**Hand-over after customer visit: potting machine**

The customer seals small electronic housings with two-component resin. Today two people weigh, stir and pour by hand, and scrap comes from wrong ratios and cured leftovers. They want a semi-automatic potting machine: the operator loads a housing, presses start, and the machine meters, mixes and fills. We expect to sell 200 a year.

**The work**
- Housings up to 250 x 250 x 80 mm, filled anywhere on that area. Housing and fixture weigh up to 10 kg.
- Moves between fill points at 500 mm/s. The vertical axis must carry 5 kg, for heavier dispensing tools later.
- Operators teach new housings at the machine, without a computer.

**The resin**
- Ratio 1:1 to 10:1 by weight, within 3 %, at 1 to 5 g/s.
- At least 8 L of each component. The resin is filled and settles within hours.
- Mixed resin sets in about ten minutes. Cleaning must not mean dismantling. Their solvent has a flash point above 60 °C.
- Site limits: 3 bar in storage, 10 bar in delivery.

**The site**
- Bay 1,450 wide, 900 deep, 1,850 high, not counting cords behind. The way in is an 800 mm door.
- At most 250 kg dry. Two people must be able to roll it in and level it.
- 230 V single phase, at most 1,200 W. Air at 6 bar. Indoors, 15 to 35 °C.
- An emergency stop within reach both where housings are loaded and where the process is set. Electrical equipment to IEC 60204-1.

**Cost and maker**
- Works cost below 6,000 euros.
- We are a sheet-metal and machining shop that builds dispensing equipment. No single tool may cost more than about 2,000 euros, and final assembly has two fitters.

## Design

## What the brief loads

- Table: 10 kg of work plus 1.5 kg allowed for table and saddle, 11.5 kg moving.
- Cross axis: 5 kg of tool, with 1.5 kg allowed for the slide and 4.5 kg for the carriage with its Z drive, 11 kg.
- Tank lid: 3 bar out to the seal groove's 213.6 mm wall gives 0.3 × 35,800 mm² = 10.7 kN.
- Hardener: 2.5 g/s at 1:1 and 5 g/s, but 0.09 g/s at 10:1 and 1 g/s.

## Getting it through the door

1. **Two floor units.** A metering cabinet 560 wide and a stand 680 wide roll in separately, the lines between them undone. One frame would be 1,280 wide and 796 deep over feet and switch knob, leaving 4 mm in the 800 door with the whole mass on it. The stand is 704 over its feet.
2. **Welded 40 x 40 x 2 tube with 1.2 mm skins.** This needs drilling jigs but no dies. Each unit has four castors for moving and four M12 feet for standing. On its feet, the cabinet's castors hang 4 mm clear.

## Moving work and nozzle

3. **Moving table, fixed portal.** A travelling portal would add beam, columns, rails and motor to the 11 kg, about 17 kg in all, and need driving on both sides. The table moves 11.5 kg with one belt between its rails. Merely resting on its rubber feet, the gantry would tip at an estimated 95 N at the beam, so four 3 mm steel brackets screw it to the stand's top tubes.
4. **X and Y share one belt drive.** A 1.2 N m stepper turns a 20-tooth, 3 mm pulley, 60 mm a turn. Stall force is 1.2 / 0.00955 = 126 N; we rate it at 60 N. With 15 N for friction, 45 / 11.5 = 3.9 m/s², so 500 mm/s takes 0.13 s. Each axis has two 15 mm rails and 300 mm of travel. Shared parts and no encoders serve the cost aim.
5. **Ball screw for Z, with a brake.** Carried weight is 6.5 × 9.81 = 64 N. The screw's 10 mm lead turns that into 0.10 N m, which would run the screw backwards once power goes. The 1 N m brake holds it. The axis is rated at 330 N and 150 mm/s over 100 mm. Two angular-contact bearings at the foot take thrust both ways.
6. **Two heights for the head.** On the upper holes the tip works from the table's face to 100 above it, clearing an 80 mm housing by 20. On the lower holes it runs from 36 below to 64 above, for work that hangs past the table's edge.
7. **Extruded 6063 for nose, columns, beam, Z body and Z saddle.** Milling these hollow and channel shapes from solid wastes most of the block. Five simple dies are shared by 200 machines a year; quotes must show that each stays under 2,000 euros. Where a rail sits, the extrusion is milled flat. Dowels set the rails and the main joints.

## Keeping the ratio

8. **Gear pumps, not timed flow from pressure tanks.** Timed flow follows viscosity, which changes between 15 and 35 °C. The pumps deliver 3 and 1.2 mL a turn. At 1:1 and 5 g/s the hardener pump needs 2.5 / 1.2 = 2.1 turns/s at density 1, against 2.5 available. At its slowest it turns at 4.5 rpm, and a 5:1 reducer lets its stepper run at 23 rpm. Pressure alone needs 1 MPa × 3 mL / 2π = 0.48 N m; the drive gives 10, leaving room for drag in filled resin.
9. **Stainless tanks, 204 across with a 2 mm wall.** Hoop stress is 0.3 × 100 / 2 = 15 MPa. Four M10 swing bolts hold each lid at 2.7 kN each, 46 MPa. Ribs from seat to rim spread their pull, so that it doesn't bend the thin shell. Capped 40 mm fillers spare the operator from opening the lids.
10. **Stirrer in the resin tank only.** A 90 W gear motor turns two blades at 47 rpm with 12 N m. A pressure lip seal keeps resin out of its bearings.

## Nothing mixed where it can't be thrown away

11. **The components meet in a disposable tube.** Resin comes down round the mixer shaft and hardener through a separate 2.5 mm hole. A static mixer depends on flow, and 0.09 g/s of hardener gives little. A 50 W motor turns a rotor in the tube at up to 3,000 rpm instead.
12. **Needles that close upward.** Closing draws glue back from the tube. At 6 bar the cylinder's rod side pulls 0.6 × 264 = 158 N; 10 bar across the 6 mm seat round a 4 mm needle opposes it with 16 N.
13. **Flush line.** Solvent, then air, enters the manifold through a check valve and leaves through the tube. It rinses the resin's passage and the tube, not the hardener's hole.

## Lines, wiring and stops

14. **Electrics in their own bay.** A sealed partition separates supplies, drivers, relays and PLC from tanks and pumps. At 35 °C the solvent stays under its flash point, but motor cases can run hotter, and a leak or the purge can make a mist that burns below it. Whether ordinary motors and solenoids can stand on the wet side has to be worked out. The electrics are reached through a screwed cover on the left; the site leaves only 170 mm beside the machine, so cabinet and stand are rolled forward together for this, which spares the hoses between them.
15. **Hoses over a mast.** They arch from the mast to a tie on the slide: 790 mm of hose for a greatest distance of 590. X and Z wiring climbs a column, and Z's continues through a drag chain.
16. **Stops on console and gantry nose.** Both act on a two-channel safety relay. It cuts the drives, drops the Z brake, vents the tanks and sends the needles shut. A reset starts nothing.

## Making

- Frames: S235 tube, sawn, drilled, welded and powder-coated with DC01 skins.
- Doors and covers: laser-cut and, where needed, bent. Their flanges suit standard brake tools.
- Tanks: 304 sheet rolled, bottoms spun, rims and lids laser-cut then machined; TIG-welded.
- X and Y saddles, end blocks, plates and manifold: 6061 milled, mostly in two set-ups, then anodised.
- Needles, mixer shaft, nose and nut: 303 turned. Valve bodies: 303 milled.
- Motion board for the gantry: FR4, our own layout.
- Bought: motors, pumps, rails, screw, belts, cylinders, valves, controls, teach pendant, castors and mixing tubes.

## Assembly and service

1. Weld and coat both frames; fit feet, castors and doors.
2. Fit solvent tank, pumps on their brackets, electrical plate and air set.
3. Lower the tanks through the deck; build the stirrer into the resin tank's lid, then fit the lids, console, mast and covers.
4. Build Y on its bed, close the base round it, then add the columns, the beam with X already on it, and Z.
5. Build the valve head on the bench and screw it to the slide on dowels.
6. Stand the gantry on its rubber feet, screw its brackets to the stand, dress the hoses, test the stops, prime, and weigh the ratio.

In service, one nut and a 50° turn, which unhooks the rotor, release the mixing tube. The needle glands are slotted for a screwdriver.

## Check against the brief

| Target | Verdict |
|---|---|
| 250 x 250 x 80 housings | Met on the upper holes: the tip reaches at least 134 each way across and 149 along from the table's middle, and 100 up; a fixture's floor must stay under 20 thick |
| 10 kg table, 5 kg vertical axis | Met: 3.9 m/s² on Y; 64 N against 330 N on Z |
| 500 mm/s | Not shown: 60 N takes 0.57 N m at 500 rpm, which the stepper's torque curve on 24 V must confirm; moves under about 64 mm are too short to reach 500 |
| Teaching at the machine | Pendant drawn; not met until it has the hold-to-run mode named below |
| 1:1 to 10:1, 1 to 5 g/s | Met by pump speed only; hose losses to be worked out against 10 bar, once the customer gives the viscosities, and tested |
| Ratio within 3 % | To be tested by weight, also at 4.5 rpm, where slip counts most, and after wear by the filler |
| 8 L each | Met: about 9 L with 40 mm of air under the lid |
| Settling resin | Stirred; to be tested |
| Cleaning | Flush line and disposable tube; to be tested |
| 3 bar, 10 bar | Not met: relief valves at 3 and pump bypasses at 10 only start to open there, so both must be set lower; overshoot and the tanks' strength to be tested |
| Bay | Met: 1,280 wide, 796 deep; hose crest about 1,640 with the head down, and an estimated 50 higher with it up |
| 800 door, two people | Door met: 704. Rolling to be tested |
| 250 kg | Met on estimate without the guard: 180 kg, perhaps 200 |
| 230 V, 1,200 W | To be measured; three 350 W supplies and the 90 W stirrer give 1,140 W before their losses, which could take full load past the limit; smaller supplies would save little, since each draws only what its loads take, so the loads must be added up with all losses and, if they pass 1,200 W, cut |
| 6 bar air, 15 to 35 °C | Air met; temperature to be tested |
| Stops | Met at the console, not yet at the table: at the table's front end a 250 mm housing overhangs the nose's, during filling too, so that stop must move outside the guard, beside its door, and the nose's start, pause and reset buttons with it |
| IEC 60204-1 | Not met: the main switch, at the rear with 104 mm of bay behind it, must move within easy reach; the rest to be tested |
| 200 a year, two fitters | Assembly hours to be added up |
| 6,000 euros | Not costed, which must be done before release; served by shared axes, open-loop steppers, sheet work and simple dies |

Weak spots, all still open:
- Stand and gantry, an estimated 84 kg without a housing, have their centre of mass 0.24 m ahead of the rear feet. They tip backward together at 84 × 9.81 × 0.24 / 1.205 = 164 N at the beam's top, which a person leaning on it can reach. The stand must be tied to the cabinet or the floor; how, and what push it then takes, has to be worked out with the guard's weight and height.
- Nothing mechanical keeps the tip off the table or fixture; the program must, until Z gets an adjustable lower stop.
- Lost steps go unseen until the next homing; how often to home has to be settled.
- The Z brake must close before the drives let go, which depends on the motion board's program. The stop circuit itself must close the brake before it cuts the Z drive's power; the delay between the two, and the relay that gives it, have to be worked out.
- The stirrer's bearings are 9 mm apart between centres, above a 300 mm overhang, so it must stay slow.
- The needles' cylinders have no springs. If the air supply fails, nothing holds the needles shut. They need closing springs, and a pressure switch to stop the pumps.
- The table runs without a guard, so our risk assessment must cover it. It needs a guard round table and head whose door stops the axes when opened, and a slow hold-to-run mode for teaching; weight, cost and loading time have to be worked out.

The model that follows has none of these changes yet. The stand's tie, brake, guard, stop, nose buttons, main switch, hold-to-run mode, needle springs, pressure switch, pressure settings, wet-side motors and solenoids, electrical loads and costing hold up its release.

design.py (build123d, millimetres) builds the pieces and their assembly, and ends with product, the parts list, where each made piece names the folder of its shop programs. Its other words: bodies: what moves as one, the first standing still; joins: how the copies of a body hold; joints: a tree, each at 0 in the pose drawn; stops: copies that meet at the end of a range; loops: pins that close a linkage; couples: gears, screws, belts and cables; cables: drawn only; order: each copy with the way it comes from, and how far; show: about six seconds of the product at work; carries: the load of its use; yearly: how many are made in a year; spec: the ratings, loads, sizes and flows of such a product; drives: what moves each axis; tools: tool points with their payload. Part 1 of 6:

FILE: design.py
"""Semi-automatic two-component potting machine: a metering cabinet, and a stand with a three-axis gantry and mixing valve."""

import math
from collections import defaultdict
from contextlib import contextmanager
from itertools import product as combinations

from build123d import *


UP, DOWN, LEFT, RIGHT, FRONT, REAR = (0, 0, 1), (0, 0, -1), (-1, 0, 0), (1, 0, 0), (0, -1, 0), (0, 1, 0)


def pm(a, about=0):
    return (about - a, about + a)


def grid(*axes):
    """Every combination of the coordinates; a single number stands for itself."""
    return list(combinations(*[a if isinstance(a, (tuple, list)) else (a,) for a in axes]))


def polar(r, degrees, z=0):
    return (r * math.cos(math.radians(degrees)), r * math.sin(math.radians(degrees)), z)


def ring(r, count, z=0, start=45):
    return [polar(r, start + k * 360 / count, z) for k in range(count)]


def level(points, z):
    return [(p[0], p[1], z) for p in points]


# ---------------------------------------------------------------- threads
PITCH = {3: 0.5, 4: 0.7, 5: 0.8, 6: 1, 8: 1.25, 10: 1.5, 12: 1.75}
CLEAR = {3: 3.4, 4: 4.5, 5: 5.5, 6: 6.6, 8: 9}
SINK = {3: 6.5, 4: 8, 5: 9.5, 6: 11}
RIVET_NUT = {4: (6, 8.7, 4.5), 5: (7, 9.8, 5.5), 6: (9, 11.2, 6.5)}  # for sheet and tube: hole, length once set, thread at the far end
G18, G14, G12, G112 = (9.7, 0.907), (13.2, 1.337), (21, 1.814), (47.8, 2.309)  # ISO 228 pipe threads G1/8, G1/4, G1/2, G1 1/2: diameter, pitch

# ---------------------------------------------------------------- both cabinets
TUBE, TUBE_WALL, TUBE_R, VENT = 40, 2, 3, 4.5
SKIN, TOP_SHEET, FLOOR = 1.2, 2, 3
EDGE_BREAK = 0.2  # the cut edges of panels, covers, lids and the beam's ends are deburred by hand before the coat
DOOR_T, DOOR_DEEP, DOOR_GAP, DOOR_SWING = 1.2, 18, 2.5, 122
PIVOT_IN, PIVOT_BACK, PIVOT_D, PIVOT_THREAD = 14, 9, 6, 9  # the hidden hinge, from the door's edge and face
JAMB_W, JAMB_T, JAMB_Y = 30, 3, DOOR_DEEP + 0.2  # strip that the door shuts on
LATCH_W, LATCH_H, LATCH_CUT, LATCH_CAM_Y = 27, 86, (22, 70), JAMB_Y + JAMB_T + 0.3
CATCH_AT, CATCH_HOLES = (-9, 200), grid(0, pm(17))  # magnet for the stand's left door
FINGER_NOTCH, FINGER_AT = (80, 12), 120  # in that door's edge flange

CAB_X, CAB_W, CAB_D = -290, 560, 750
CAB_LOW, CAB_BROW, DECK_Z = 80, 630, 790
CAB_HALF = CAB_W / 2 - SKIN
CAB_OPEN = CAB_W - 2 * SKIN - 2 * TUBE
SLOPE_RUN = DECK_Z - CAB_BROW  # the console lies at 45 degrees
CAB_TOP = DECK_Z - TOP_SHEET
CAB_FLOOR = CAB_LOW + TUBE + FLOOR
MID_POST_Y = 185
REAR_POST_Z, MID_POST_Z = (CAB_TOP + CAB_LOW) / 2, (CAB_TOP - TUBE + CAB_FLOOR) / 2
CAB_DOOR = (CAB_OPEN - 2 * DOOR_GAP, CAB_BROW - CAB_LOW - 2 * TUBE - 2 * DOOR_GAP)
CAB_LATCH_IN = 45
CAB_PAD, CAB_CASTOR, CAB_CASTOR_HOLES = (104, 104, 8), (68, 68), 48
CAB_FOOT_IN, CAB_FOOT_D, CAB_WHEEL = 20, 58, (50, 30, 68)  # wheel diameter, width, height of the castor
PANEL_SCREW_Z = (160, 434, 708)  # rear panel
PANEL_PORTS = {"mains": (-222, 170), "gantry": (-200, 230), "stop": (-180, 290), "link": (-160, 350), "air": (190, 170), "exhaust": (150, 170)}
ISOLATOR_AT, ISOLATOR = (-190, 600), (44, 46)  # main switch on the rear panel: the side and depth of its case
PANEL_EARTH, COVER_EARTH, FRAME_EARTH_Z, DOOR_EARTH = (-170, 430), (660, 430), 160, (175, 140)
# A partition shuts the electrics into a bay of their own, reached through a screwed cover in the left side
PARTITION_X, PARTITION_Y, COVER_JOINT, WAY_D = -138, 170, 172, 40
PARTITION_WAYS = {"console": ((-190, PARTITION_Y, 705), FRONT), "speed": ((-190, PARTITION_Y, 650), FRONT), "signals": ((PARTITION_X, 482, 725), RIGHT), "pumps": ((PARTITION_X, 425, 725), RIGHT)}
GLAND_D, PLUG_Y = 16, 960

STAND_X, STAND_W, STAND_D = 350, 680, 600
STAND_LOW, STAND_Z = 108, 730
STAND_HALF = STAND_W / 2 - SKIN
STAND_OPEN = STAND_W - 2 * SKIN - 2 * TUBE
STAND_TOP = STAND_Z - TOP_SHEET
STAND_DOOR = ((STAND_OPEN - 3 * DOOR_GAP) / 2, STAND_TOP - STAND_LOW - 2 * TUBE - 2 * DOOR_GAP)
STAND_LATCH_IN = 31
STAND_PAD, STAND_CASTOR, STAND_CASTOR_HOLES = (150, 112, 10), (112, 72), 54
STAND_FOOT_IN, STAND_FOOT_D, STAND_WHEEL = 26, 78, (75, 32, 96)
STAND_SCREW_Z = (150, 420, 690)  # back panel

# ---------------------------------------------------------------- console (x across, y up the slope)
CONSOLE_L, CONSOLE_T = 222, 1.5
CONSOLE_SCREWS = [p for p in grid((-270, 0, 270), (13, 112, 214)) if p != (0, 112)]
CONSOLE_WINDOW = (510, 180)  # in the sheet under the plate
SCREEN_AT, SCREEN, SCREEN_CUT, SCREEN_GLASS = (-142, 121), (200, 146), (192, 138), (154, 86)
SPEED_AT, SPEED, SPEED_CUT, SPEED_HOLES = (33, 116), (60, 100), (52, 80), 90
METER_AT, METER, METER_CUT = (96, 118), 48, 45
SELECTORS, STOP_AT, START_AT = [(154, 160), (212, 160)], (154, 92), (212, 92)
BUTTON_D = 22
CONSOLE_EARTH = (100, 45)  # stud behind the plate

# ---------------------------------------------------------------- tanks (z from the deck)
TANK_A, TANK_B = (0, 360), (-25, 600)  # tank B stands behind tank A
TANK_D, TANK_T, TANK_LOW, TANK_HIGH = 204, 2, -220, 80
CONE_H, CONE_FLAT, CONE_RIM, CONE_R, OUTLET_D = 42, 22, 12, 8, 18
BOSS_D, BOSS_L = 32, 22
RIM_D, RIM_T, RIM_BORE, SEAL_CORD, SEAL_GROOVE = 228, 8, TANK_D + 0.2, 3.5, (4.8, 2.8)
LID_D, LID_T, LID_EAR_R, LID_EAR_W = 236, 10, 143, 30
LID_Z = TANK_HIGH + RIM_T
LID_TOP = LID_Z + LID_T
SWING_R, SWING_Z, SWING_M, SWING_L, SWING_EYE, SWING_PIN = 124, 30, 10, 80, 12, 10
LUG_T, LUG_H, LUG_GAP = 4, 44, 13
SEAT_T, SEAT_D, SEAT_EAR_R, SEAT_SCREW_R = 3, 226, 154, 142
RELIEF_AT, FLOAT_AT, GAUGE_AT, REGULATOR_AT = (-77, -25), (-10, 76), (-48, -62), (72, 32)
REGULATOR_TURN = {"A": 0, "B": 150}
FILLER_AT, FILLER_BORE, FILLER_H, FILLER_THREAD = (-72, 24), 40, 26, 14  # behind the relief valve
LID_EARTH = (30, 85)

# ---------------------------------------------------------------- stirrer
NECK_D, NECK_H, NECK_SCREW_R, NECK_FOOT_R = 68, 62, 26, 21
STIR_D, STIR_BEARING, STIR_SEAL = 15, (32, 9), (26, 7)  # 6002 bearings, lip seal 15 x 26 x 7
NECK_SHOULDER, NECK_WEB = 11, (22, 2.5)  # the bearings' shoulder; bore and thickness of the web that backs the lip seal
NECK_SEAL, NECK_GROOVE = (54, 2.5), (3.4, 2)  # O-ring under the neck, outside its screws
STIR_CLIP, MIX_CLIP = (14.3, 1.1), (4.8, 0.7)  # DIN 471 grooves: diameter, width
GEAR_SIDE, GEAR_H, GEAR_PCD, GEAR_PILOT, GEAR_SHAFT_L, GEAR_PLATE_T = 90, 72, 104, 34, 28, 8
GEAR_OFFSET, GEAR_BOSS_H = 18, 2  # a 90-frame parallel-shaft gearhead: its shaft lies off the middle of the bolt circle
NECK_SPIGOT = (40, 3)  # centres the gearhead's plate on the bearings
STIR_MOTOR_D, STIR_MOTOR_H, STIR_COWL_H = 86, 80, 50
MOTOR_EARTH = (25, GEAR_SIDE / 2, GEAR_H - 4)  # the motor's earth screw
STIR_PLUG, FLOAT_PLUG = (24, GEAR_H + 14), 34  # how far the plugs stand out
SHAFT_PLAY, BEARING_GRIP = 0.02, 0.014  # ground shafts in their bearings; outer rings in their seats
SLEEVE_D, SLEEVE_L, KEY, KEY_DEEP = 26, 38, 5, 2.3
SLEEVE_NOSE = (18, 1.5)  # bears on the 6002's inner ring; the keyway runs out through it
SLEEVE_Z = LID_TOP + NECK_SHOULDER + 2 * STIR_BEARING[1]
SPACER_L, SPACER_WALL = NECK_H + GEAR_PLATE_T - GEAR_BOSS_H - NECK_SHOULDER - 2 * STIR_BEARING[1] - 0.3, 2
STIR_L, STIR_PIN_DOWN, STIR_FLAT = 350, 7, 5.5
STIR_TOP = SLEEVE_Z + 12.5
BLADE, BLADE_DOWN, BLADE_HOLES = (110, 40, 3), (230, 328), 20

# ---------------------------------------------------------------- pumps (z along the shaft)
BRACKET_T, BRACKET_GAP, BRACKET_W, BRACKET_H, PUMP_AXIS = 4, 90, 100, 108, 58
PUMP_D, PUMP_L, PUMP_PILOT, PUMP_PCD, PUMP_SHAFT, PUMP_PORT = 72, 56, 36, 56, 12, 25
REDUCER_L, REDUCER_PILOT, REDUCER_PCD, REDUCER_SHAFT, PUMP_MOTOR = 60, 50, 70, 16, (86, 80)
BRACKET_FEET = grid(pm(38), pm(25))
GUARD_L, GUARD_R = 68, 26
TRAY, TRAY_AT = (110, 180, 12), (-33, -15)  # one under each pump, placed from its tank's outlet

# ---------------------------------------------------------------- cabinet plates (x toward the front, y up)
PLATE_T, PLATE_L = 2, CAB_D - TUBE / 2 - MID_POST_Y
PLATE_Y = MID_POST_Y + PLATE_L / 2
ELECTRIC_L, ELECTRIC_H, ELECTRIC_Z, ELECTRIC_FEET, ELECTRIC_STANDOFF = 490, 500, 440, grid(pm(230), pm(238)), 12
AIR_H, AIR_Z = 200, 520
SUPPLY, SUPPLY_HOLES = (215, 115, 30), grid(pm(75), pm(25))
CAB_SUPPLIES = [(-125, -165), (125, -165)]
BIG_DRIVER, CAB_DRIVERS = (150, 97, 52), [(-125, -20), (125, -20)]
DIN_L, DIN_Y, DIN_SCREWS = 484, 140, pm(234)  # EN 60715 top-hat rail, 35 x 7.5
# On the rail, from the front: place, width, height, depth, terminals in a row.
DIN_UNITS = {"Mixer driver": (215, 23, 80, 90, 3), "Relay module": (174, 54, 76, 60, 6), "PLC": (80, 130, 90, 82, 14), "Fuse terminals": (-12, 50, 60, 58, 6),
             "Safety relay": (-51, 23, 90, 96, 3), "Contactor": (-87, 45, 78, 86, 4), "Breaker": (-130, 36, 82, 76, 2), "Terminals": (-187, 74, 48, 48, 12)}
SOLENOIDS_AT, SOLENOID_HOLES, STATIONS = (150, 10), grid(pm(63), 0), (44, 22, 0, -22, -44)  # needles, tank A, tank B, solvent tank, purge air
SHUTTLE_AT, SHUTTLE_HOLES = (10, -50), grid(0, pm(16))
STUD_FLANGE = (5.5, 1)
EARTH_AT, LUG_Z, LUG_END = (-222, 80), 3.7, (15, 2)  # the earth stud and its lug
FILTER_AT, FILTER_HOLES = (-190, 15), grid(pm(27), 0)

# ---------------------------------------------------------------- solvent tank, on the floor just behind the door
CLEAN_AT, CLEAN_D, CLEAN_H, CLEAN_HOLES = (90, 135), 130, 175, ring(74, 3, start=90)
CLEAN_PORTS = {"filler": (0, -32), "gauge": (-46, 4), "relief": (47, -5), "regulator": (0, 42), "outlet": (24, 12)}

# ---------------------------------------------------------------- stack light and mast
LIGHT_AT, LIGHT_D, LIGHT_H, LIGHT_LENS, LIGHT_PITCH, LIGHT_SCREW_R = (-219, 240), 50, 283, 39, 44, 21
MAST_AT, MAST_D, MAST_WALL, MAST_YAW = (178, 486), 20, 3, -31
MAST_R, MAST_LEAN, MAST_FEEDS = 115, 2, (90, 590)
# Above the mast the hoses arch freely, bowed to the rear. From the mast's last tie to the head's they are 790 long, and the head at its farthest is 590 away.
ARCH_RISE, ARCH_GUIDES, ARCH_DROP, ARCH_STEP = 55, [(185, 440, 1870), (485, 1005, 1485)], 205, 25
MAST_TIES, HOSE_TIES, TIE_W = (95, 240, 385, 535, 615, 630), (125, 275, 450, 625), 5  # along the mast, and along the arch
SOCKET_D, SOCKET_T, SOCKET_HUB, SOCKET_H, SOCKET_SCREW_R = 54, 6, 28, 22, 20.5
MAST_PAD, MAST_PAD_T = ((-25, CAB_OPEN / 2 - MAST_AT[0]), (-27, 17)), 10  # under the deck, from the mast to the frame
HOSE_HOLE_AT, HOSE_HOLE_D = (203, 532), 40
# Each line of the bundle: its diameter, and its place (inward, rearward) beside the mast and in the arch.
BUNDLE = {"resin": (9, (-14, 4), (-7, 0)), "hardener": (9, (-7.2, 12.7), (-2, 7.6)), "mixer": (5, (0.5, 12.9), (0.2, -1)), "open": (4, (5.3, 11.3), (4.9, 0.2)), "shut": (4, (9.2, 8.4), (3.6, -4.2)),
          "flush": (4, (11.3, 4.3), (4.4, 4.6))}
BUNDLE_BOX = ((-11.2, 6.6), (-5.9, 12.1))
STIR_HOLE_AT, SENSOR_HOLE_AT, AIR_HOLE_AT, SMALL_HOLE_D = (-180, 360), (-70, 480), (48, 484), 20

# ---------------------------------------------------------------- gantry base (y from the nose, z from its underside)
GANTRY_X, GANTRY_Y, GANTRY_Z = 328, 66, 745
BASE_W, BASE_D, BASE_H, SIDE_T = 456, 480, 115, 10
BASE_IN = BASE_W / 2 - SIDE_T
NOSE = [(14, 0), (14, 38), (0, 56), (0, 73), (42, BASE_H)]
NOSE_T, NOSE_PORTS, BED_Y, BED_T = 3, [(20.5, 5.5), (6.5, 65), (38, 102.5)], 44, 8
NOSE_SLOPE_MID = (21, 94)
NOSE_BUTTONS, NOSE_STOP_X, NOSE_BUTTON_D, NOSE_STOP_D = (12, 63, 165), 114, 19, 16
ROCKER_AT, ROCKER_CUT, DSUB_AT, DSUB_CUT, DSUB_SCREWS = (139, 23), (30, 22), (-148, 21), (20, 11), 25
BED_SCREW_Y, PAN_SCREW_Y, BACK_SCREW_Z = (70, 230, 390), (60, 230, 380), (38, 72)
PAN_T, BACK_T = 3, 2
RUBBER_D, RUBBER_H, RUBBER_FEET = 38, 12, grid(pm(188), 57) + grid(pm(BASE_IN + SIDE_T / 2), 460)
# Brackets hold the gantry down on the stand's front and rear bearers: the screw's distance from the base, width, thickness.
HOLD_OUT, HOLD_W, HOLD_T = STAND_D - SKIN - TUBE / 2 - GANTRY_Y - BASE_D - BACK_T, 20, 3
HOLD_SPOTS = grid(pm(BASE_W / 2 + HOLD_OUT), RUBBER_FEET[0][1]) + grid(pm(BASE_IN + SIDE_T / 2), BASE_D + BACK_T + HOLD_OUT)
COLUMN_W, COLUMN_D, COLUMN_H, COLUMN_Y, COLUMN_VOID = 32, 60, 458, 449, (22, 32)
COLUMN_BOLTS = grid(pm(23), (20, 90))
COLUMN_PINS, BED_PIN_Y = [(-23, 9), (23, 103)], (110, 350)  # dowels that set X square to Y
SLOT_PLAY, PIN_DEEP = 1, 5  # the room of a pair's second dowel each way along its slot; the depth of blind seats
COLUMN_WAY_D, COLUMN_WAY_Z = 20, (55, 400)  # cable ways
COLUMN_X = (BASE_W + COLUMN_W) / 2
BASE_SUPPLY_AT, BASE_DRIVERS, DRIVER = (-150, 300), [(145, 160), (145, 255), (145, 350)], (118, 75, 34)
BOARD, BOARD_AT, BOARD_HOLES, STANDOFF = (130, 100, 1.6), (-10, 150), grid(pm(60), pm(45)), 10
BOARD_PLUGS = {"supply": (-44, 42), "link": (-26, 42), "x home": (-10, 42), "y home": (6, 42), "z home": (22, 42), "brake": (38, 42), "y": (58, -22), "x": (58, 0), "z": (58, 22),
               "pendant": (-38, -42), "start": (-12, -42), "pause": (4, -42), "reset": (20, -42), "stop": (36, -42)}
BASE_EARTH, NOSE_EARTH = (-190, 425), (100, 24)
BED_EARTH = (-208, 431)
RELAY_AT, RELAY_H, FUSES_AT, FUSES_H, PAN_UNIT_HOLES = (-175, 140), 36, (-120, 140), 30, grid(0, pm(29))
BASE_PORTS, BACK_EARTH = {"link": (-90, 65), "stop": (-55, 85)}, (-195, 85)
INLET_AT, INLET_CUT, INLET_SCREWS = (-150, 65), (27.5, 31.5), 40  # IEC 60320 C14 with a fuse drawer
INLET_DROP = 5.5

# ---------------------------------------------------------------- belt axes X and Y (x along the travel, z from the rails' seat)
TRAVEL, X_POSE, Y_POSE = 300, -150, -105
WALL = 8
RAIL_L, RAIL_H, RAIL_PITCH, RAIL_Y = 380, 10, 40, 30  # 15 mm miniature profile rail
SEAT_STOCK = 0.5  # milled off an extrusion where it carries a rail or a block
DATUM_PINS = grid(pm(160), pm(RAIL_Y + 9))  # each rail is pushed against two dowels as it is screwed down
BLOCK_L, BLOCK_W, BLOCK_TOP, BLOCK_HOLES = 58.8, 32, 16, grid(pm(12.5), pm(12.5))
STEPPER, STEPPER_L, STEPPER_PILOT, STEPPER_SHAFT, STEPPER_FLANGE = 56.4, 56, 38.1, 8, 5  # NEMA 23
STEPPER_HOLES = grid(pm(23.57), pm(23.57))
BELT_PITCH, BELT_W, BELT_Z, PULLEY_TEETH, PULLEY_X = 3, 9, 8.4, 20, 186  # HTD 3M
PULLEY_R = PULLEY_TEETH * BELT_PITCH / (2 * math.pi)
BELT_BACK, BELT_LAND, BELT_TOOTH = 0.8, 0.38, 1.15
IDLER_SLOT, T_NUT = (22, 6), (10, 4)  # the idler slides to tighten the belt; DIN 508 nut: width, height of foot and of neck
CLAMP_L, CLAMP_HOLES = 39, grid(pm(12), -2)
SADDLE_L, SADDLE_T = 100, 8
SADDLE_TOP = BLOCK_TOP + SADDLE_T
PAD_T, PULLEY_SCREW_Z, SENSOR_WAY = 3, -1.7, (0, 20)
FLAG_L, FLAG_W, FLAG_H, FLAG_T, FLAG_HOLES, SENSOR_HOLES = 40, 13, 11, 1, grid((25, 35), 8), grid(0, pm(9))

Y_MID = 255  # middle of the travel, behind the nose
Y_SADDLE_W, Y_RISER, Y_COVER_W, Y_COVER_T, Y_END_H, Y_END_T = 144, 10, 120, 2, 31, 8
Y_END = (TRAVEL + SADDLE_L) / 2 + PAD_T
Y_END_FEET, Y_END_TOP, Y_END_FACE = pm(40), pm(25), grid(pm(51), (9, 24))
Y_FLAG, Y_SENSOR = (-47, 53), (-190, 53)
Y_BUFFER, Y_BUFFERS = (10, 15), grid(pm(33), BLOCK_TOP + SADDLE_T / 2)  # diameter and length; two at each end
Y_WEB_END, Y_WEB_R = Y_END - TRAVEL / 2 - Y_BUFFER[1], 9  # the saddle's web meets them between its risers
TABLE, TABLE_Z, TABLE_GRID = (145, 200, 8), 35, 25
TABLE_SCREWS = grid(pm(37.5), pm((Y_SADDLE_W - Y_RISER) / 2))
TABLE_PINS = grid(12.5, pm((Y_SADDLE_W - Y_RISER) / 2))

BEAM_L, BEAM_H, BEAM_LIP, BEAM_DEEP, BEAM_Z = BASE_W + 2 * COLUMN_W, 102, 3, 33, 409
BEAM_Y = COLUMN_Y - COLUMN_D / 2 - WALL
COVER_W, X_COVER_T, X_END_L, BUFFER_L = 78, 3, 35, 25
X_END_BOLTS, X_COVER_SCREWS, BUFFER_AT = grid(COLUMN_X, pm(33)), grid(250, pm(14)), (30, 20)
SADDLE_W, WING, X_POST_L, X_FACE = 94, 7, 24, 36
X_POST_SCREWS = grid(pm(38), pm((SADDLE_W - WING) / 2))
X_POST_PINS = grid(pm(30), pm((SADDLE_W - WING) / 2))[::3]
X_FLAG, X_SENSOR = (-70, 17), (-213, 17)
HOOD_T, HOOD_SCREWS, HOOD_WAY = 1.2, grid(pm(COLUMN_X), pm(25)), (-165, 22)
LINK_PITCH, LINK_H, LINK_W, LINK_TURN, CHAIN_RUNS = 20, 16, 30, 30, (6, 5, 10)  # links below, in the bend, above
CHAIN_X, CHAIN_Y, CHAIN_END_HOLES, LINK_PLAY = -52, 404, (17, 26), 2

# ---------------------------------------------------------------- Z axis (x up from the body's foot, z from the rail's seat)
Z_TRAVEL, Z_FOOT, Z_L, Z_DEEP, Z_COVER_T = 100, 146, 303, 72, 2
Z_BLOCK_T, Z_AXIS, Z_PLATE_X, Z_PLATE_T = 22, 40, 208, 8
Z_RAIL_L, Z_RAIL_X, Z_SADDLE_L, Z_SADDLE_X = 180, 116, 80, 65
SCREW_D, SCREW_LEAD, SCREW_END, SCREW_TOP, THRUST = 12, 10, 8, 194, (22, 7)  # ball screw on two 708 angular-contact bearings
SCREW_THREAD = 8.5  # the lock nut's thread runs on under the lower bearing, so that the nut preloads the pair
THRUST_PROUD = 0.3  # the outer rings stand above the foot block, so that the keeper clamps them
THRUST_TOP = Z_BLOCK_T + THRUST_PROUD
NUT_D, NUT_L, NUT_X, NUT_PCD, NUT_HOUSE = 24, 40, 42, 32, (24, 66, 32)
NUT_PLAY = 0.5  # the nut floats in its housing until the screw has lined it up, and its flange is tightened last
NUT_HOUSE_SCREW_Y, KEEPER_T, KEEPER_SCREWS = 26, 2, grid(pm(19), 0)
Z_REAR_SCREWS, Z_COVER_SCREWS = pm(36), grid(Z_BLOCK_T / 2, pm(15)) + grid(Z_PLATE_X + Z_PLATE_T / 2, pm(33))
Z_FLAG, Z_SENSOR, Z_PAD, Z_WAY = (0, 24), (199, 24), (-35, 20), (282, 38)
Z_SENSOR_WAY, BUSH_HOLES = (28, 6), (8, 16)
Z_CAP_SCREWS, TOW_SCREWS, TOW_T = pm(25), grid(258, pm(7)), 2
SLIDE, SLIDE_X, SLIDE_Z = (238, 106, 8), 67, 75  # the plate passes over the heads of the cover's screws
SLIDE_SCREWS = grid((77, 97), pm((SADDLE_W - WING) / 2))
SLIDE_PINS, Z_DATUM_PINS = grid(87, pm((SADDLE_W - WING) / 2)), grid(pm(70, Z_RAIL_X), -9)
HEAD_LIFTS = (0, 36)  # on the upper holes the tip clears work 100 high
ANCHOR_W, ANCHOR_H, ANCHOR_TIE, ANCHOR_NOTCH = 22, 50, 38, (14, 2.6)  # the lug behind the hoses; the notches for its tie: diameter, depth
SLIDE_SPARE = grid((183, 217, 272, 287), pm(45)) + grid((183, 221, 256, 297), pm(30)) + [(277, 0), (268, 10), (268, -10), (199, 19), (199, 30), (199, -19), (199, -30)]

# ---------------------------------------------------------------- mixing valve (z from the manifold's top)
HEAD_X, SPACER_T = 16, 12
MANIFOLD, PASSAGE_D, PASSAGE_Z = (122, 36, 28), 5, -14
RESIN_D, HARDENER_D, HARDENER_X = 8, 2.5, 8.5  # resin comes down round the shaft, hardener beside it
FLUSH_X = -45  # solvent and purge air come in from behind, under needle A
CORE_W, CORE_H, CORE_BORE, CORE_SEAT_Z = 56, 56, 16, 20
CORE_TIES, CORE_BOLTS = [(21, 11), (-21, -11)], grid(pm(19), (16, 40))
CORE_PINS, CORE_PIN_DEEP, CORE_WAY, WEEP_Z = grid(pm(19), 28), 8, 13, 8  # dowels to the slide plate and the depth of their seats, the bore under the bearing, its weep hole
KEEPER_FLANGE, KEEPER_SPIGOT = (16, 3), 5
MIX_PLATE_T, MIX_MOTOR, MIX_MOTOR_SCREWS, MIX_PILOT = 13, (52, 110), grid(0, pm(22)), 22
MIX_PLATE_W, MIX_PINS, MIX_PIN = 55, [(21, -11), (-21, 11)], (3, 12)
MIX_SHAFT_D, MIX_SHAFT_Z, MIX_COUPLING, MIX_MOTOR_SHAFT = 5, (-62, 42), (12, 24), 6
MIX_FLAT, MIX_FLAT_L, MIX_SEAL, NEEDLE_SEAL = 2, 10, (10, 4), (8, 4)
ROTOR_PIN, ROTOR_PIN_Z, BAYONET = (1.5, 8), -59, 50  # the rotor hangs on this pin, and is turned so far to hook it on
CORE_SLOT, CORE_DRAIN, CORE_FOOT = (9, 30, 4), (4, 2), (12, 3)  # width, foot, floor; width, depth; width, height
VALVE_X, VALVE_W, VALVE_TIES, VALVE_STROKE = 45, 32, [(10, 10), (-10, -10)], 3
CYLINDER_W, CYLINDER_H, CYLINDER_TIES, CYLINDER_BORE, CYLINDER_STROKE, ROD_D, ROD_END = 34, 39.5, [(12, 12), (-12, -12)], 20, 10, 8, 43.5  # SDAS 20 x 10
VALVE_SEAT_Z, VALVE_PORT_Z, VALVE_WINDOW, NEEDLE_D = 7, 14, (18, 32, 52), 4
NEEDLE_TOP, NEEDLE_THREAD, NEEDLE_TOMMY = 49.5, 10, 37.5
GLAND_Z, GLAND_L, GLAND_NOSE, GLAND_SLOT = 24, 12, 2.5, 2  # screwed down on the needle's seal
AIR_PORT_Z, RISER_X, RISER_TOP = (8, 32), 19, 70
NOSE_M, NOSE_L, NOSE_FLANGE, NOSE_RELIEF = (27, 1.5), 15, (32, 8), 3  # the flange is sunk into the manifold
NOSE_TIES = [polar(12.5, angle) for angle in (45, 125, 235, 315)]  # uneven, so that the nose goes on one way only
SPIGOT, SPIGOT_TAPER, BELL_GAP = (22.5, 7), 0.1, 1  # the tube's bell seals on the taper
RESIN_SEAL, OUTLET_SEAL, OUTLET_SEAT = (RESIN_D, 1), (3, 1), 0.75  # O-rings between manifold and nose, and the depth of their recesses
NUT_AF, NUT_H, NUT_THREAD, NUT_RELIEF, BELL_H = 32, 34, 14, 4, 10
MIXER_D, MIXER_L, MIXER_TIP = 14, 164, 22
NOSE_Z, NUT_Z, TUBE_Z = NOSE_FLANGE[1] - MANIFOLD[2], -MANIFOLD[2] - 1, -MANIFOLD[2] - NOSE_L - BELL_GAP
TIP_Z = TUBE_Z - MIXER_L
SPLITTERS, SPLITTER_FORK = [(-23, -38, 190), (-3, -44, 162)], 5.5

# ---------------------------------------------------------------- teach pendant
PENDANT_X, PENDANT_TOP, PENDANT, PENDANT_GRIP = 207, 318, (114, 201, 30), 78
KEYPAD, KEYPAD_Y, KEY_PITCH, KEY_ROW = (64, 103), -127.5, (15.5, 14.5), -99.5
PARKED_PLUG, PENDANT_LEAD = (-150, 512), 170  # unplugged, the lead lies behind the base; where it leaves the case
LEAD_LOOP_X, LEAD_LOOP_Y = (120, -40), 60  # its slack lies in a loop under the base
HOOK_T, HOOK_Z, HOOK_SCREW_Z, HOOK_LIP = 2, 331, (270, 300), (5, 9)  # the lip's rise and run


# ================================================================ features
def at(x=0, y=0, z=0, up=UP, along=None):
    """A place: its origin, where its z points, and where its x points."""
    along = along or (REAR if abs(up[0]) > 0.9 else RIGHT)
    return Location(Plane((x, y, z), x_dir=along, z_dir=up))


def spin(degrees):
    return Rot(0, 0, degrees)


def block(xs, ys, zs, mode=Mode.ADD):
    with Locations((sum(xs) / 2, sum(ys) / 2, sum(zs) / 2)):
        Box(abs(xs[1] - xs[0]), abs(ys[1] - ys[0]), abs(zs[1] - zs[0]), mode=mode)


def rod(d, length, start=(0, 0, 0), way=UP, mode=Mode.ADD):
    with Locations(at(*start, way)):
        Cylinder(d / 2, length, align=(Align.CENTER, Align.CENTER, Align.MIN), mode=mode)


def drill(d, depth, points, face=UP):
    """Holes from points on a face that looks the given way."""
    with Locations(*[at(*p, face) for p in points]):
        Cylinder(d / 2, depth, align=(Align.CENTER, Align.CENTER, Align.MAX), mode=Mode.SUBTRACT)


def tap(m, depth, points, face=UP):
    """Blind tapped holes, drilled three pitches deeper than the thread."""
    drill(m, depth, points, face)
    drill(m - PITCH[m], depth + 3 * PITCH[m], points, face)


def counterbore(m, sunk, depth, points, face=UP):
    drill(SINK[m], sunk, points, face)
    drill(CLEAR[m], depth, points, face)


def dowel_seats(d, depth, pins, face=UP):
    """For two dowels: a reamed hole, and a slot of the same width that points at it, so that their distance may vary."""
    first, second = map(Vector, pins)
    drill(d, depth, pins[:1], face)
    with BuildSketch(Plane(second, x_dir=second - first, z_dir=face), mode=Mode.PRIVATE) as slot:
        SlotCenterToCenter(2 * SLOT_PLAY, d)
    extrude(slot.sketch, depth, dir=-Vector(face), mode=Mode.SUBTRACT)


def outline(points, plane=Plane.XY):
    """A closed figure; a third number rounds that corner."""
    with BuildSketch() as figure:
        with BuildLine():
            Polyline(*[p[:2] for p in points], close=True)
        make_face()
        for p in points:
            if len(p) > 2 and p[2]:
                fillet(figure.vertices().sort_by_distance((p[0], p[1], 0))[0], p[2])
    face = figure.face()
    return plane * (face if face.normal_at().Z > 0 else -face)


def panel(w, h, r=0, x=0, y=0, z=0):
    return outline([(x + a * w / 2, y + b * h / 2, r) for a, b in ((-1, -1), (1, -1), (1, 1), (-1, 1))], Plane.XY.offset(z))


def window(size, centre, t, r=1):
    extrude(panel(*size, r, *centre), t, mode=Mode.SUBTRACT)


def hexagon(af, z=0, x=0, y=0):
    return outline([(x + p[0], y + p[1]) for p in ring(af / math.sqrt(3), 6, start=0)], Plane.XY.offset(z))


def lathe(profile, mode=Mode.ADD, plane=Plane.XZ):
    """Revolves a half section (radius, z) about z."""
    revolve(outline(profile, plane), Axis.Z, mode=mode)


def beside(points, t):
    """The line that runs t to the left of an open line."""
    p = [Vector(*q[:2]) for q in points]
    normals = [Vector(0, 0, 1).cross((b - a).normalized()) for a, b in zip(p, p[1:])]
    pairs = zip([normals[0]] + normals, normals + [normals[-1]])
    return [tuple(q + (m + n) * (t / (1 + m.dot(n))))[:2] for q, (m, n) in zip(p, pairs)]


def folded(points, t, r, plane):
    """Section of bent sheet: the metal lies left of the line, with the inside radius r at each bend."""
    p = [Vector(*q) for q in points]
    left = [None] + [(b - a).cross(c - b).Z > 0 for a, b, c in zip(p, p[1:], p[2:])] + [None]
    near = [(*q, 0 if s is None else r + t * s) for q, s in zip(points, left)]
    far = [(*q, 0 if s is None else r + t * (not s)) for q, s in zip(beside(points, t), left)]
    return outline(near + far[::-1], plane)


def pan(w, h, deep, t):
    """Sheet with four flanges: its face lies on z = 0 and the flanges stand up from it."""
    for plane, across, along in ((Plane.XZ, w, h), (Plane.YZ, h, w)):
        section = folded([(-across / 2, deep), (-across / 2, 0), (across / 2, 0), (across / 2, deep)], t, t, plane)
        extrude(section, along / 2 - 2 * t, both=True)


def break_edges(sheet, t):
    """On both faces of a sheet t thick: along its outline, vents and windows."""
    faces = [face for face in sheet.faces() if all(abs(edge.length - t) > 0.01 for edge in face.edges())]
    edges = [edge for face in faces for edge in face.edges() if not edge.is_closed]
    chamfer([edge for edge in edges if edges.count(edge) == 1], EDGE_BREAK)


def shifted(points, centre, z=0):
    return [(centre[0] + p[0], centre[1] + p[1], z) for p in points]


def rail_holes(length):
    count = int((length - 12) // RAIL_PITCH) + 1
    return [(k - (count - 1) / 2) * RAIL_PITCH for k in range(count)]


# ================================================================ frames, skins and doors
def frame_tube(length, holes=()):
    """Square tube along z, with a vent for welding in its +y wall; holes: (diameter, face, place along, place across)."""
    with BuildPart() as tube:
        extrude(panel(TUBE, TUBE, TUBE_R, z=-length / 2), length)
        extrude(panel(TUBE - 2 * TUBE_WALL, TUBE - 2 * TUBE_WALL, TUBE_R - TUBE_WALL, z=-length / 2), length, mode=Mode.SUBTRACT)
        for d, face, z, across in [(VENT, REAR, 30 - length / 2, 0), *holes]:
            drill(d, TUBE_WALL, [(face[0] * TUBE / 2 + across * abs(face[1]), face[1] * TUBE / 2 + across * abs(face[0]), z)], face)
    return tube.part


def pivot_holes(opening, sides, face):
    return [(RIVET_NUT[4][0], face, s * (opening / 2 - DOOR_GAP - PIVOT_IN), PIVOT_BACK - TUBE / 2) for s in sides]


def plate_holes(middle):
    return [(RIVET_NUT[5][0], LEFT, h - middle, 0) for h in pm(AIR_H / 2 - 20, AIR_Z)]


def make_cabinet_front_post():
    return frame_tube(CAB_BROW - CAB_LOW)


def cover_holes(middle, face):
    return [(RIVET_NUT[4][0], face, h - middle, 0) for h in PANEL_SCREW_Z]


def make_cabinet_rear_post_left():
    return frame_tube(CAB_TOP - CAB_LOW, cover_holes(REAR_POST_Z, LEFT) + cover_holes(REAR_POST_Z, REAR))


def make_cabinet_rear_post_right():
    return frame_tube(CAB_TOP - CAB_LOW, plate_holes(REAR_POST_Z) + cover_holes(REAR_POST_Z, REAR))


def make_cabinet_mid_post_left():
    return frame_tube(CAB_TOP - TUBE - CAB_FLOOR, cover_holes(MID_POST_Z, LEFT))


def make_cabinet_mid_post_right():
    return frame_tube(CAB_TOP - TUBE - CAB_FLOOR, plate_holes(MID_POST_Z))


def make_cabinet_cross_rail():
    return frame_tube(CAB_OPEN)


def make_cabinet_sill():
    return frame_tube(CAB_OPEN, pivot_holes(CAB_OPEN, [1], LEFT))


def make_cabinet_lintel():
    return frame_tube(CAB_OPEN, pivot_holes(CAB_OPEN, [1], RIGHT))


def make_cabinet_low_rail():
    return frame_tube(CAB_D - 2 * TUBE)


def make_cabinet_high_rail():
    return frame_tube(CAB_D - TUBE / 2 - MID_POST_Y)


def make_stand_post():
    return frame_tube(STAND_TOP - STAND_LOW)


def make_stand_rear_post():
    return frame_tube(STAND_TOP - STAND_LOW, [(RIVET_NUT[4][0], FRONT, z - (STAND_TOP + STAND_LOW) / 2, 0) for z in STAND_SCREW_Z])


def make_stand_door_rail():
    return frame_tube(STAND_OPEN, pivot_holes(STAND_OPEN, [-1, 1], LEFT))


def make_stand_cross_rail():
    return frame_tube(STAND_OPEN)


def bearer_holes(spots):
    return [(RIVET_NUT[5][0], RIGHT, GANTRY_X - STAND_X + x, 0) for x, _ in spots]


def make_stand_front_bearer():
    return frame_tube(STAND_OPEN, bearer_holes(HOLD_SPOTS[:2]))


def make_stand_rear_bearer():
    return frame_tube(STAND_OPEN, bearer_holes(HOLD_SPOTS[2:]))


def make_stand_side_rail():
    return frame_tube(STAND_D - SKIN - 2 * TUBE)


def flat_sheet(w, h, t):
    with BuildPart() as sheet:
        extrude(panel(w, h), t)
    return sheet.part


def cabinet_side(depth):
    under = TOP_SHEET * math.sqrt(2)
    with BuildPart() as side:
        extrude(outline([(0, CAB_LOW), (depth, CAB_LOW), (depth, CAB_TOP), (SLOPE_RUN + under - TOP_SHEET, CAB_TOP, TOP_SHEET), (under, CAB_BROW), (0, CAB_BROW)]), SKIN)
        break_edges(side, SKIN)
    return side.part


def make_cabinet_side():
    return cabinet_side(CAB_D)


def make_cabinet_side_left():
    return cabinet_side(COVER_JOINT)


def vents(*centres):
    """Fields of slots in a skin."""
    with BuildSketch() as slots:
        with Locations(*centres):
            with GridLocations(120, 14, 2, 6):
                SlotOverall(100, 5)
    return slots.sketch


def cover_screws(z):
    return grid((-MID_POST_Y, TUBE / 2 - CAB_D), PANEL_SCREW_Z, z)


def make_service_cover():  # seen from the left
    front, middle = COVER_JOINT + 2, -(COVER_JOINT + 2 + CAB_D) / 2
    with BuildPart() as cover:
        extrude(panel(CAB_D - front, CAB_TOP - CAB_LOW - 1, 2, middle, (CAB_TOP + CAB_LOW - 1) / 2), SKIN)
        drill(CLEAR[4], SKIN, cover_screws(SKIN) + [(-COVER_EARTH[0], COVER_EARTH[1], SKIN)])
        extrude(vents((middle, 260), (middle, 680)), SKIN, mode=Mode.SUBTRACT)
        break_edges(cover, SKIN)
    return cover.part


def make_partition():  # its seams are closed with sealant after the coat
    low = CAB_FLOOR - FLOOR
    with BuildPart() as wall:
        extrude(folded([(-CAB_OPEN / 2, PARTITION_Y), (PARTITION_X, PARTITION_Y), (PARTITION_X, CAB_D)], SKIN, SKIN, Plane.XY.offset(low)), CAB_TOP - low)
        block(pm(CAB_HALF), (0, CAB_D - TUBE), (low, CAB_FLOOR), Mode.SUBTRACT)
        for ys in ((0, MID_POST_Y + TUBE / 2), (CAB_D - TUBE, CAB_D)):
            block(pm(CAB_HALF), ys, (CAB_TOP - TUBE, CAB_TOP), Mode.SUBTRACT)
        for spot, face in PARTITION_WAYS.values():
            drill(WAY_D, SKIN, [spot], face)
    return wall.part


def console_plane():
    return Plane((0, 0, -SLOPE_RUN), x_dir=RIGHT, z_dir=(0, -1, 1))


def make_deck():
    """Top sheet, bent down at the front to carry the console; z = 0 is its upper face."""
    start = TOP_SHEET / math.sqrt(2)
    slope = console_plane()
    with BuildPart() as deck:
        extrude(folded([(CAB_D, 0), (SLOPE_RUN, 0), (start, start - SLOPE_RUN)], TOP_SHEET, TOP_SHEET, Plane.YZ), CAB_W / 2, both=True)
        extrude(slope * panel(*CONSOLE_WINDOW, 5, 0, CONSOLE_L / 2 + 1), -TOP_SHEET, mode=Mode.SUBTRACT)
        break_edges(deck, TOP_SHEET)
        drill(RIVET_NUT[4][0], TOP_SHEET, [tuple(slope.from_local_coords((*p, 0))) for p in CONSOLE_SCREWS], tuple(slope.z_dir))
        for tank in (TANK_A, TANK_B):
            drill(TANK_D + 4, TOP_SHEET, [(*tank, 0)])
            drill(RIVET_NUT[5][0], TOP_SHEET, shifted(ring(SEAT_SCREW_R, 4), tank))
        drill(RIVET_NUT[4][0], TOP_SHEET, shifted(ring(LIGHT_SCREW_R, 3, start=0), LIGHT_AT))
        drill(CLEAR[5], TOP_SHEET, shifted(mast_screws(0), MAST_AT))
        drill(14, TOP_SHEET, [(*LIGHT_AT, 0)])
        drill(HOSE_HOLE_D, TOP_SHEET, [(*HOSE_HOLE_AT, 0)])
        drill(SMALL_HOLE_D, TOP_SHEET, level([STIR_HOLE_AT, SENSOR_HOLE_AT, AIR_HOLE_AT], 0))
    return deck.part


def pump_place(tank):
    """Under the tank's outlet: z along the shaft from the pump's flange, y up."""
    return at(tank[0] + PUMP_PORT, tank[1], CAB_FLOOR + PUMP_AXIS, RIGHT)


def make_cabinet_floor():
    with BuildPart() as floor:
        extrude(panel(2 * CAB_HALF, CAB_D - 2 * TUBE, y=CAB_D / 2), FLOOR)
        for x, y in (TANK_A, TANK_B):
            drill(RIVET_NUT[6][0], FLOOR, [(x + PUMP_PORT + BRACKET_T + BRACKET_GAP / 2 + b, y + a, FLOOR) for a, b in BRACKET_FEET])
        drill(RIVET_NUT[5][0], FLOOR, shifted(CLEAN_HOLES, CLEAN_AT, FLOOR))
    return floor.part


def make_rear_panel():
    with BuildPart() as rear:
        extrude(panel(2 * CAB_HALF - 10, CAB_TOP - CAB_LOW - 30, 4, y=(CAB_TOP + CAB_LOW) / 2), SKIN)
        drill(CLEAR[4], SKIN, grid(pm(CAB_HALF - TUBE / 2), PANEL_SCREW_Z, SKIN))
        drill(GLAND_D + 0.4, SKIN, [(-x, z, SKIN) for x, z in PANEL_PORTS.values()])
        drill(CLEAR[4], SKIN, [(-PANEL_EARTH[0], PANEL_EARTH[1], SKIN)])
        drill(BUTTON_D + 0.4, SKIN, [(-ISOLATOR_AT[0], ISOLATOR_AT[1], SKIN)])
        extrude(vents((0, 175), (0, 640)), SKIN, mode=Mode.SUBTRACT)  # the wet side's own vents: the lower lets solvent vapour out
        break_edges(rear, SKIN)
    return rear.part


def outer_skin(w, h, t):
    with BuildPart() as skin:
        extrude(panel(w, h), t)
        break_edges(skin, t)
    return skin.part


def make_stand_top():
    with BuildPart() as top:
        extrude(panel(STAND_W, STAND_D), TOP_SHEET)
        break_edges(top, TOP_SHEET)
        drill(RIVET_NUT[5][0] + 1, TOP_SHEET, [(GANTRY_X - STAND_X + x, GANTRY_Y - STAND_D / 2 + y, TOP_SHEET) for x, y in HOLD_SPOTS])  # lets the bearers' rivet nuts through
    return top.part


def make_stand_side():
    return outer_skin(STAND_D, STAND_TOP - STAND_LOW, SKIN)


def make_stand_back():
    with BuildPart() as back:
        extrude(panel(2 * STAND_HALF - 4, STAND_TOP - STAND_LOW - 4, 2, y=(STAND_TOP + STAND_LOW) / 2), SKIN)
        drill(CLEAR[4], SKIN, grid(pm(STAND_HALF - TUBE / 2), STAND_SCREW_Z, SKIN))
        break_edges(back, SKIN)
    return back.part


def make_stand_floor():
    return flat_sheet(2 * STAND_HALF, STAND_D - SKIN - 2 * TUBE, SKIN)


def make_cabinet_jamb():
    return flat_sheet(JAMB_W, CAB_DOOR[1] + 2 * DOOR_GAP, JAMB_T)


def make_stand_jamb():
    with BuildPart() as jamb:
        extrude(panel(JAMB_W, STAND_DOOR[1] + 2 * DOOR_GAP), JAMB_T)
        drill(3, JAMB_T, shifted(CATCH_HOLES, CATCH_AT, JAMB_T))
    return jamb.part


def corner_pad(size, foot, castor, holes):
    with BuildPart() as pad:
        extrude(outline([(0, 0, 2), (size[0], 0, 2), (size[0], size[1], 4), (0, size[1], 2)], Plane.XY.offset(-size[2] / 2)), size[2])
        drill(12, size[2], [(foot, foot, size[2] / 2)])
        drill(6, size[2], grid(pm(holes / 2, castor[0]), pm(holes / 2, castor[1]), size[2] / 2))
    return pad.part


def make_cabinet_pad():
    return corner_pad(CAB_PAD, CAB_FOOT_IN, CAB_CASTOR, CAB_CASTOR_HOLES)


def make_stand_pad():
    return corner_pad(STAND_PAD, STAND_FOOT_IN, STAND_CASTOR, STAND_CASTOR_HOLES)


def door(w, h, latch_in=None):
    """A shallow pan that hinges at +x."""
    with BuildPart() as leaf:
        pan(w, h, DOOR_DEEP, DOOR_T)
        for way in (FRONT, REAR):
            drill(PIVOT_D + 0.4, DOOR_T, [(w / 2 - PIVOT_IN, way[1] * h / 2, PIVOT_BACK)], way)
        if latch_in:
            window(LATCH_CUT, (latch_in - w / 2, 0), DOOR_T, 6)
        else:
            extrude(Plane.YZ.offset(-w / 2) * panel(FINGER_NOTCH[0], 2 * FINGER_NOTCH[1], 6, FINGER_AT, DOOR_DEEP), DOOR_T, mode=Mode.SUBTRACT)
    return leaf.part


def make_cabinet_door():
    return door(*CAB_DOOR, CAB_LATCH_IN)


def make_stand_door_right():
    return door(*STAND_DOOR, STAND_LATCH_IN)


def make_stand_door_left():
    return door(*STAND_DOOR)


def latch_body(r):
    """Flush latch, with its face below z = 0 and its cup inside the door."""
    with BuildPart() as body:
        extrude(panel(LATCH_W, LATCH_H, r, z=-3), 3)
        extrude(panel(LATCH_CUT[0] - 0.4, LATCH_CUT[1] - 0.4, 6), 16)
        extrude(panel(19, 46, min(r, 9), y=-11, z=-3), 1, mode=Mode.SUBTRACT)
        extrude(panel(17, 44, min(r, 8), y=-11, z=-3.5), 2)
        drill(8.2, 12, [(0, -20, 16)])
    return body.part


def make_square_latch():
    return latch_body(2)


def make_oval_latch():
    return latch_body(13)


def make_square_latch_button():
    with BuildPart() as button:
        extrude(panel(18, 16, 2, y=22, z=-4.5), 1.5)
    return button.part


def make_oval_latch_button():
    with BuildPart() as button:
        rod(19, 1.5, (0, 26, -4.5))
    return button.part


def make_latch_spindle():
    with BuildPart() as spindle:
        rod(8, LATCH_CAM_Y - 4.1, (0, 0, 4.1))
        extrude(panel(5.6, 5.6, z=LATCH_CAM_Y), 2.8)
        drill(4, 9, [(0, 0, LATCH_CAM_Y + 2.8)])
    return spindle.part


def make_latch_cam():
    with BuildPart() as cam:
        extrude(outline([(-32, -7, 4), (8, -8, 6), (8, 8, 6), (-32, 7, 4)], Plane.XY.offset(LATCH_CAM_Y)), 3)
        extrude(panel(5.7, 5.7, z=LATCH_CAM_Y), 3, mode=Mode.SUBTRACT)
        for s in (-1, 1):  # ramps that draw the door in
            extrude(outline([(3 * s, LATCH_CAM_Y), (9 * s, LATCH_CAM_Y), (9 * s, LATCH_CAM_Y + 2.2)], Plane.YZ.offset(-12)), 22, dir=LEFT, mode=Mode.SUBTRACT)
    return cam.part


def make_latch_clip():
    return panel_clip(LATCH_CUT[0] - 0.4, LATCH_CUT[1] - 0.4, 6, 3)


def panel_clip(w, h, r, width):
    """The frame that is pushed over a unit's case, behind the panel."""
    with BuildPart() as clip:
        extrude(panel(w + 2 * width, h + 2 * width, r + width), 8)
        extrude(panel(w, h, r), 8, mode=Mode.SUBTRACT)
    return clip.part


def make_door_catch():
    with BuildPart() as catch:
        block(pm(4.5), pm(22), (0, 4))
        block(pm(4.5), pm(12), (0, JAMB_Y - DOOR_T))
        drill(CLEAR[3], 4, level(CATCH_HOLES, 4))
    return catch.part

def make_pivot_screw():
    with BuildPart() as pivot:
        lathe([(0, -PIVOT_THREAD), (2, -PIVOT_THREAD), (2, 0), (PIVOT_D / 2, 0), (PIVOT_D / 2, 5), (5, 5), (5, 9), (0, 9)])
        extrude(hexagon(3, 6.5), 2.5, mode=Mode.SUBTRACT)
    return pivot.part


def collar(d, bore, length):
    with BuildPart() as part:
        rod(d, length)
        drill(bore, length, [(0, 0, length)])
    return part.part


def make_pivot_washer():
    return collar(12, PIVOT_D + 0.2, DOOR_GAP - 0.1)


def foot_pad(d):
    with BuildPart() as pad:
        lathe([(0, 0), (d / 2, 0, 1), (d / 2, 7, 3), (d / 4, d / 4 + 3, 3), (0, d / 4 + 3)])
    return pad.part


def foot_stem(d, top):
    with BuildPart() as stem:
        rod(d * 0.42, 2, (0, 0, d / 4 + 3))
        extrude(hexagon(18, d / 4 + 5), 8)
        rod(12, top - d / 4 - 5, (0, 0, d / 4 + 5))
    return stem.part


def make_small_foot():
    return foot_pad(CAB_FOOT_D)


def make_small_foot_stem():
    return foot_stem(CAB_FOOT_D, CAB_LOW + 20)


def make_large_foot():
    return foot_pad(STAND_FOOT_D)


def make_large_foot_stem():
    return foot_stem(STAND_FOOT_D, STAND_LOW + 20)


def castor_fork(wheel, holes, brake):
    """Plate, swivel and fork, which trails toward +x."""
    d, w, h = wheel
    x, z, r = 0.3 * d, d / 2 - h, holes / 2 - 3
    with BuildPart() as fork:
        cheek = [(-r, -9.5), (r, -9.5), (x + 11, z + 4, 6), (x + 5, z - 9, 6), (x - 10, z - 6, 6)]
        extrude(outline(cheek, Plane.XZ), w / 2 + 3.5, both=True)
        block(pm(d), pm(w / 2 + 0.2), (-h, -12), Mode.SUBTRACT)
        extrude(panel(holes + 14, holes + 14, 6, z=-2.5), 2.5)
        rod(holes - 2, 7, (0, 0, -9.5))
        drill(CLEAR[6], 2.5, grid(pm(holes / 2), pm(holes / 2), 0))
        rod(8, w + 7, (x, -w / 2 - 3.5, z), REAR)
        rod(14, 4, (x, w / 2 + 3.5, z), REAR)
        rod(14, 4, (x, -w / 2 - 3.5, z), FRONT)
        if brake:
            extrude(folded([(r - 4, -13), (x + 22, -13), (x + 44, -36), (x + 60, -36)], 2.5, 3, Plane.XZ), w / 2 + 1, both=True)
    return fork.part


def castor_wheel(wheel):
    d, w, _ = wheel
    with BuildPart() as tyre:
        half = [(4.1, w / 2), (9, w / 2), (11, w / 2 - 4), (d / 2 - 11, w / 2 - 4), (d / 2 - 9, w / 2), (d / 2, w / 2, 6)]
        lathe(half + [(p[0], -p[1], *p[2:]) for p in half[::-1]])
    return tyre.part


def make_small_castor_fork():
    return castor_fork(CAB_WHEEL, CAB_CASTOR_HOLES, False)


def make_small_castor_wheel():
    return castor_wheel(CAB_WHEEL)


def make_large_castor_fork():
    return castor_fork(STAND_WHEEL, STAND_CASTOR_HOLES, True)


def make_large_castor_wheel():
    return castor_wheel(STAND_WHEEL)


# ================================================================ console
def make_console_plate():
    with BuildPart() as plate:
        extrude(panel(CAB_W, CONSOLE_L, 2, y=CONSOLE_L / 2), CONSOLE_T)
        drill(CLEAR[4], CONSOLE_T, level(CONSOLE_SCREWS, CONSOLE_T))
        window(SCREEN_CUT, SCREEN_AT, CONSOLE_T)
        window(SPEED_CUT, SPEED_AT, CONSOLE_T)
        window((METER_CUT, METER_CUT), METER_AT, CONSOLE_T)
        drill(CLEAR[4], CONSOLE_T, shifted(grid(0, pm(SPEED_HOLES / 2)), SPEED_AT, CONSOLE_T))
        drill(BUTTON_D + 0.4, CONSOLE_T, level([*SELECTORS, STOP_AT, START_AT], CONSOLE_T))
        break_edges(plate, CONSOLE_T)
    return plate.part


def make_touchscreen():
    with BuildPart() as screen:
        extrude(panel(*SCREEN, 4), 6)
        chamfer(screen.edges().group_by(Axis.Z)[-1], 1.5)
        extrude(panel(SCREEN_CUT[0] - 0.4, SCREEN_CUT[1] - 0.4, 2), -28)
        extrude(panel(*SCREEN_GLASS, z=4), 2, mode=Mode.SUBTRACT)
    return screen.part


def make_touchscreen_glass():
    return flat_sheet(*SCREEN_GLASS, 1)


def make_touchscreen_clip():
    return panel_clip(SCREEN_CUT[0] - 0.4, SCREEN_CUT[1] - 0.4, 2, 5)


def make_stirrer_controller():
    with BuildPart() as case:
        extrude(panel(*SPEED, 2), 4)
        extrude(panel(SPEED[0] - 10, SPEED[1] - 22, 2, z=4), 1.5)
        extrude(panel(SPEED_CUT[0] - 1, SPEED_CUT[1] - 1, 1), -90)
        extrude(outline([(-22, 5.5), (-4, 5.5), (-4, 8), (-13, 8.5), (-22, 12)], Plane.YZ.move(Pos(0, -6))), 8, both=True)
        rod(6, 10, (0, 14, 5.5))
        drill(CLEAR[4], 4, grid(0, pm(SPEED_HOLES / 2), 4))
    return case.part


def make_stirrer_dial():
    with BuildPart() as knob:
        lathe([(0, 10), (3, 10), (3, 0), (13, 0), (13, 2), (9.5, 3), (8.5, 16, 1.5), (0, 16)])
    return knob.part


def make_panel_meter():
    with BuildPart() as meter:
        extrude(panel(METER, METER, 2), 8)
        extrude(panel(METER_CUT - 0.6, METER_CUT - 0.6, 1), -84)
    return meter.part


def make_panel_meter_face():
    with BuildPart() as face:
        for y in (3, 14):
            extrude(panel(30, 9, y=y), 0.5)
        for x in (-16.5, -5.5, 5.5, 16.5):
            extrude(panel(9.5, 9, 1.5, x, -14), 1.2)
    return face.part


def make_panel_meter_clip():
    return panel_clip(METER_CUT - 0.6, METER_CUT - 0.6, 1, 3)


def bezel(d, barrel, height, deep):
    with BuildPart() as part:
        lathe([(0, -deep), (barrel / 2, -deep), (barrel / 2, 0), (d / 2, 0), (d / 2, height - 1), (d / 2 - 1, height), (0, height)])
    return part.part


def make_button_bezel():
    return bezel(29.5, BUTTON_D, 9, 16)


def make_contact_block():
    """Ring nut and contacts of a 22 mm operator."""
    with BuildPart() as contacts:
        rod(29, 18, way=DOWN)
        block(pm(15), pm(19), (-45, -18))
        drill(BUTTON_D, 16, [(0, 0, 0)])
    return contacts.part


def make_start_cap():
    with BuildPart() as cap:
        lathe([(0, 0), (10.5, 0), (10.5, 1.5, 1), (0, 1.5)])
    return cap.part


def make_selector_knob():
    with BuildPart() as knob:
        rod(22, 4)
        extrude(panel(7, 22, 3, z=4), 12)
    return knob.part


def mushroom(d, neck, height):
    with BuildPart() as head:
        lathe([(0, 0), (neck / 2, 0), (neck / 2, height * 0.4), (d / 2, height * 0.5), (d / 2, height * 0.85, 2), (d / 4, height, 10), (0, height)])
    return head.part


def make_stop_mushroom():
    return mushroom(40, 21, 24)


# ================================================================ tanks
def make_tank_shell():
    """Rolled from sheet, with a welded seam."""
    with BuildPart() as shell:
        lathe([(TANK_D / 2 - TANK_T, 0), (TANK_D / 2, 0), (TANK_D / 2, LID_Z - TANK_LOW), (TANK_D / 2 - TANK_T, LID_Z - TANK_LOW)])
    return shell.part
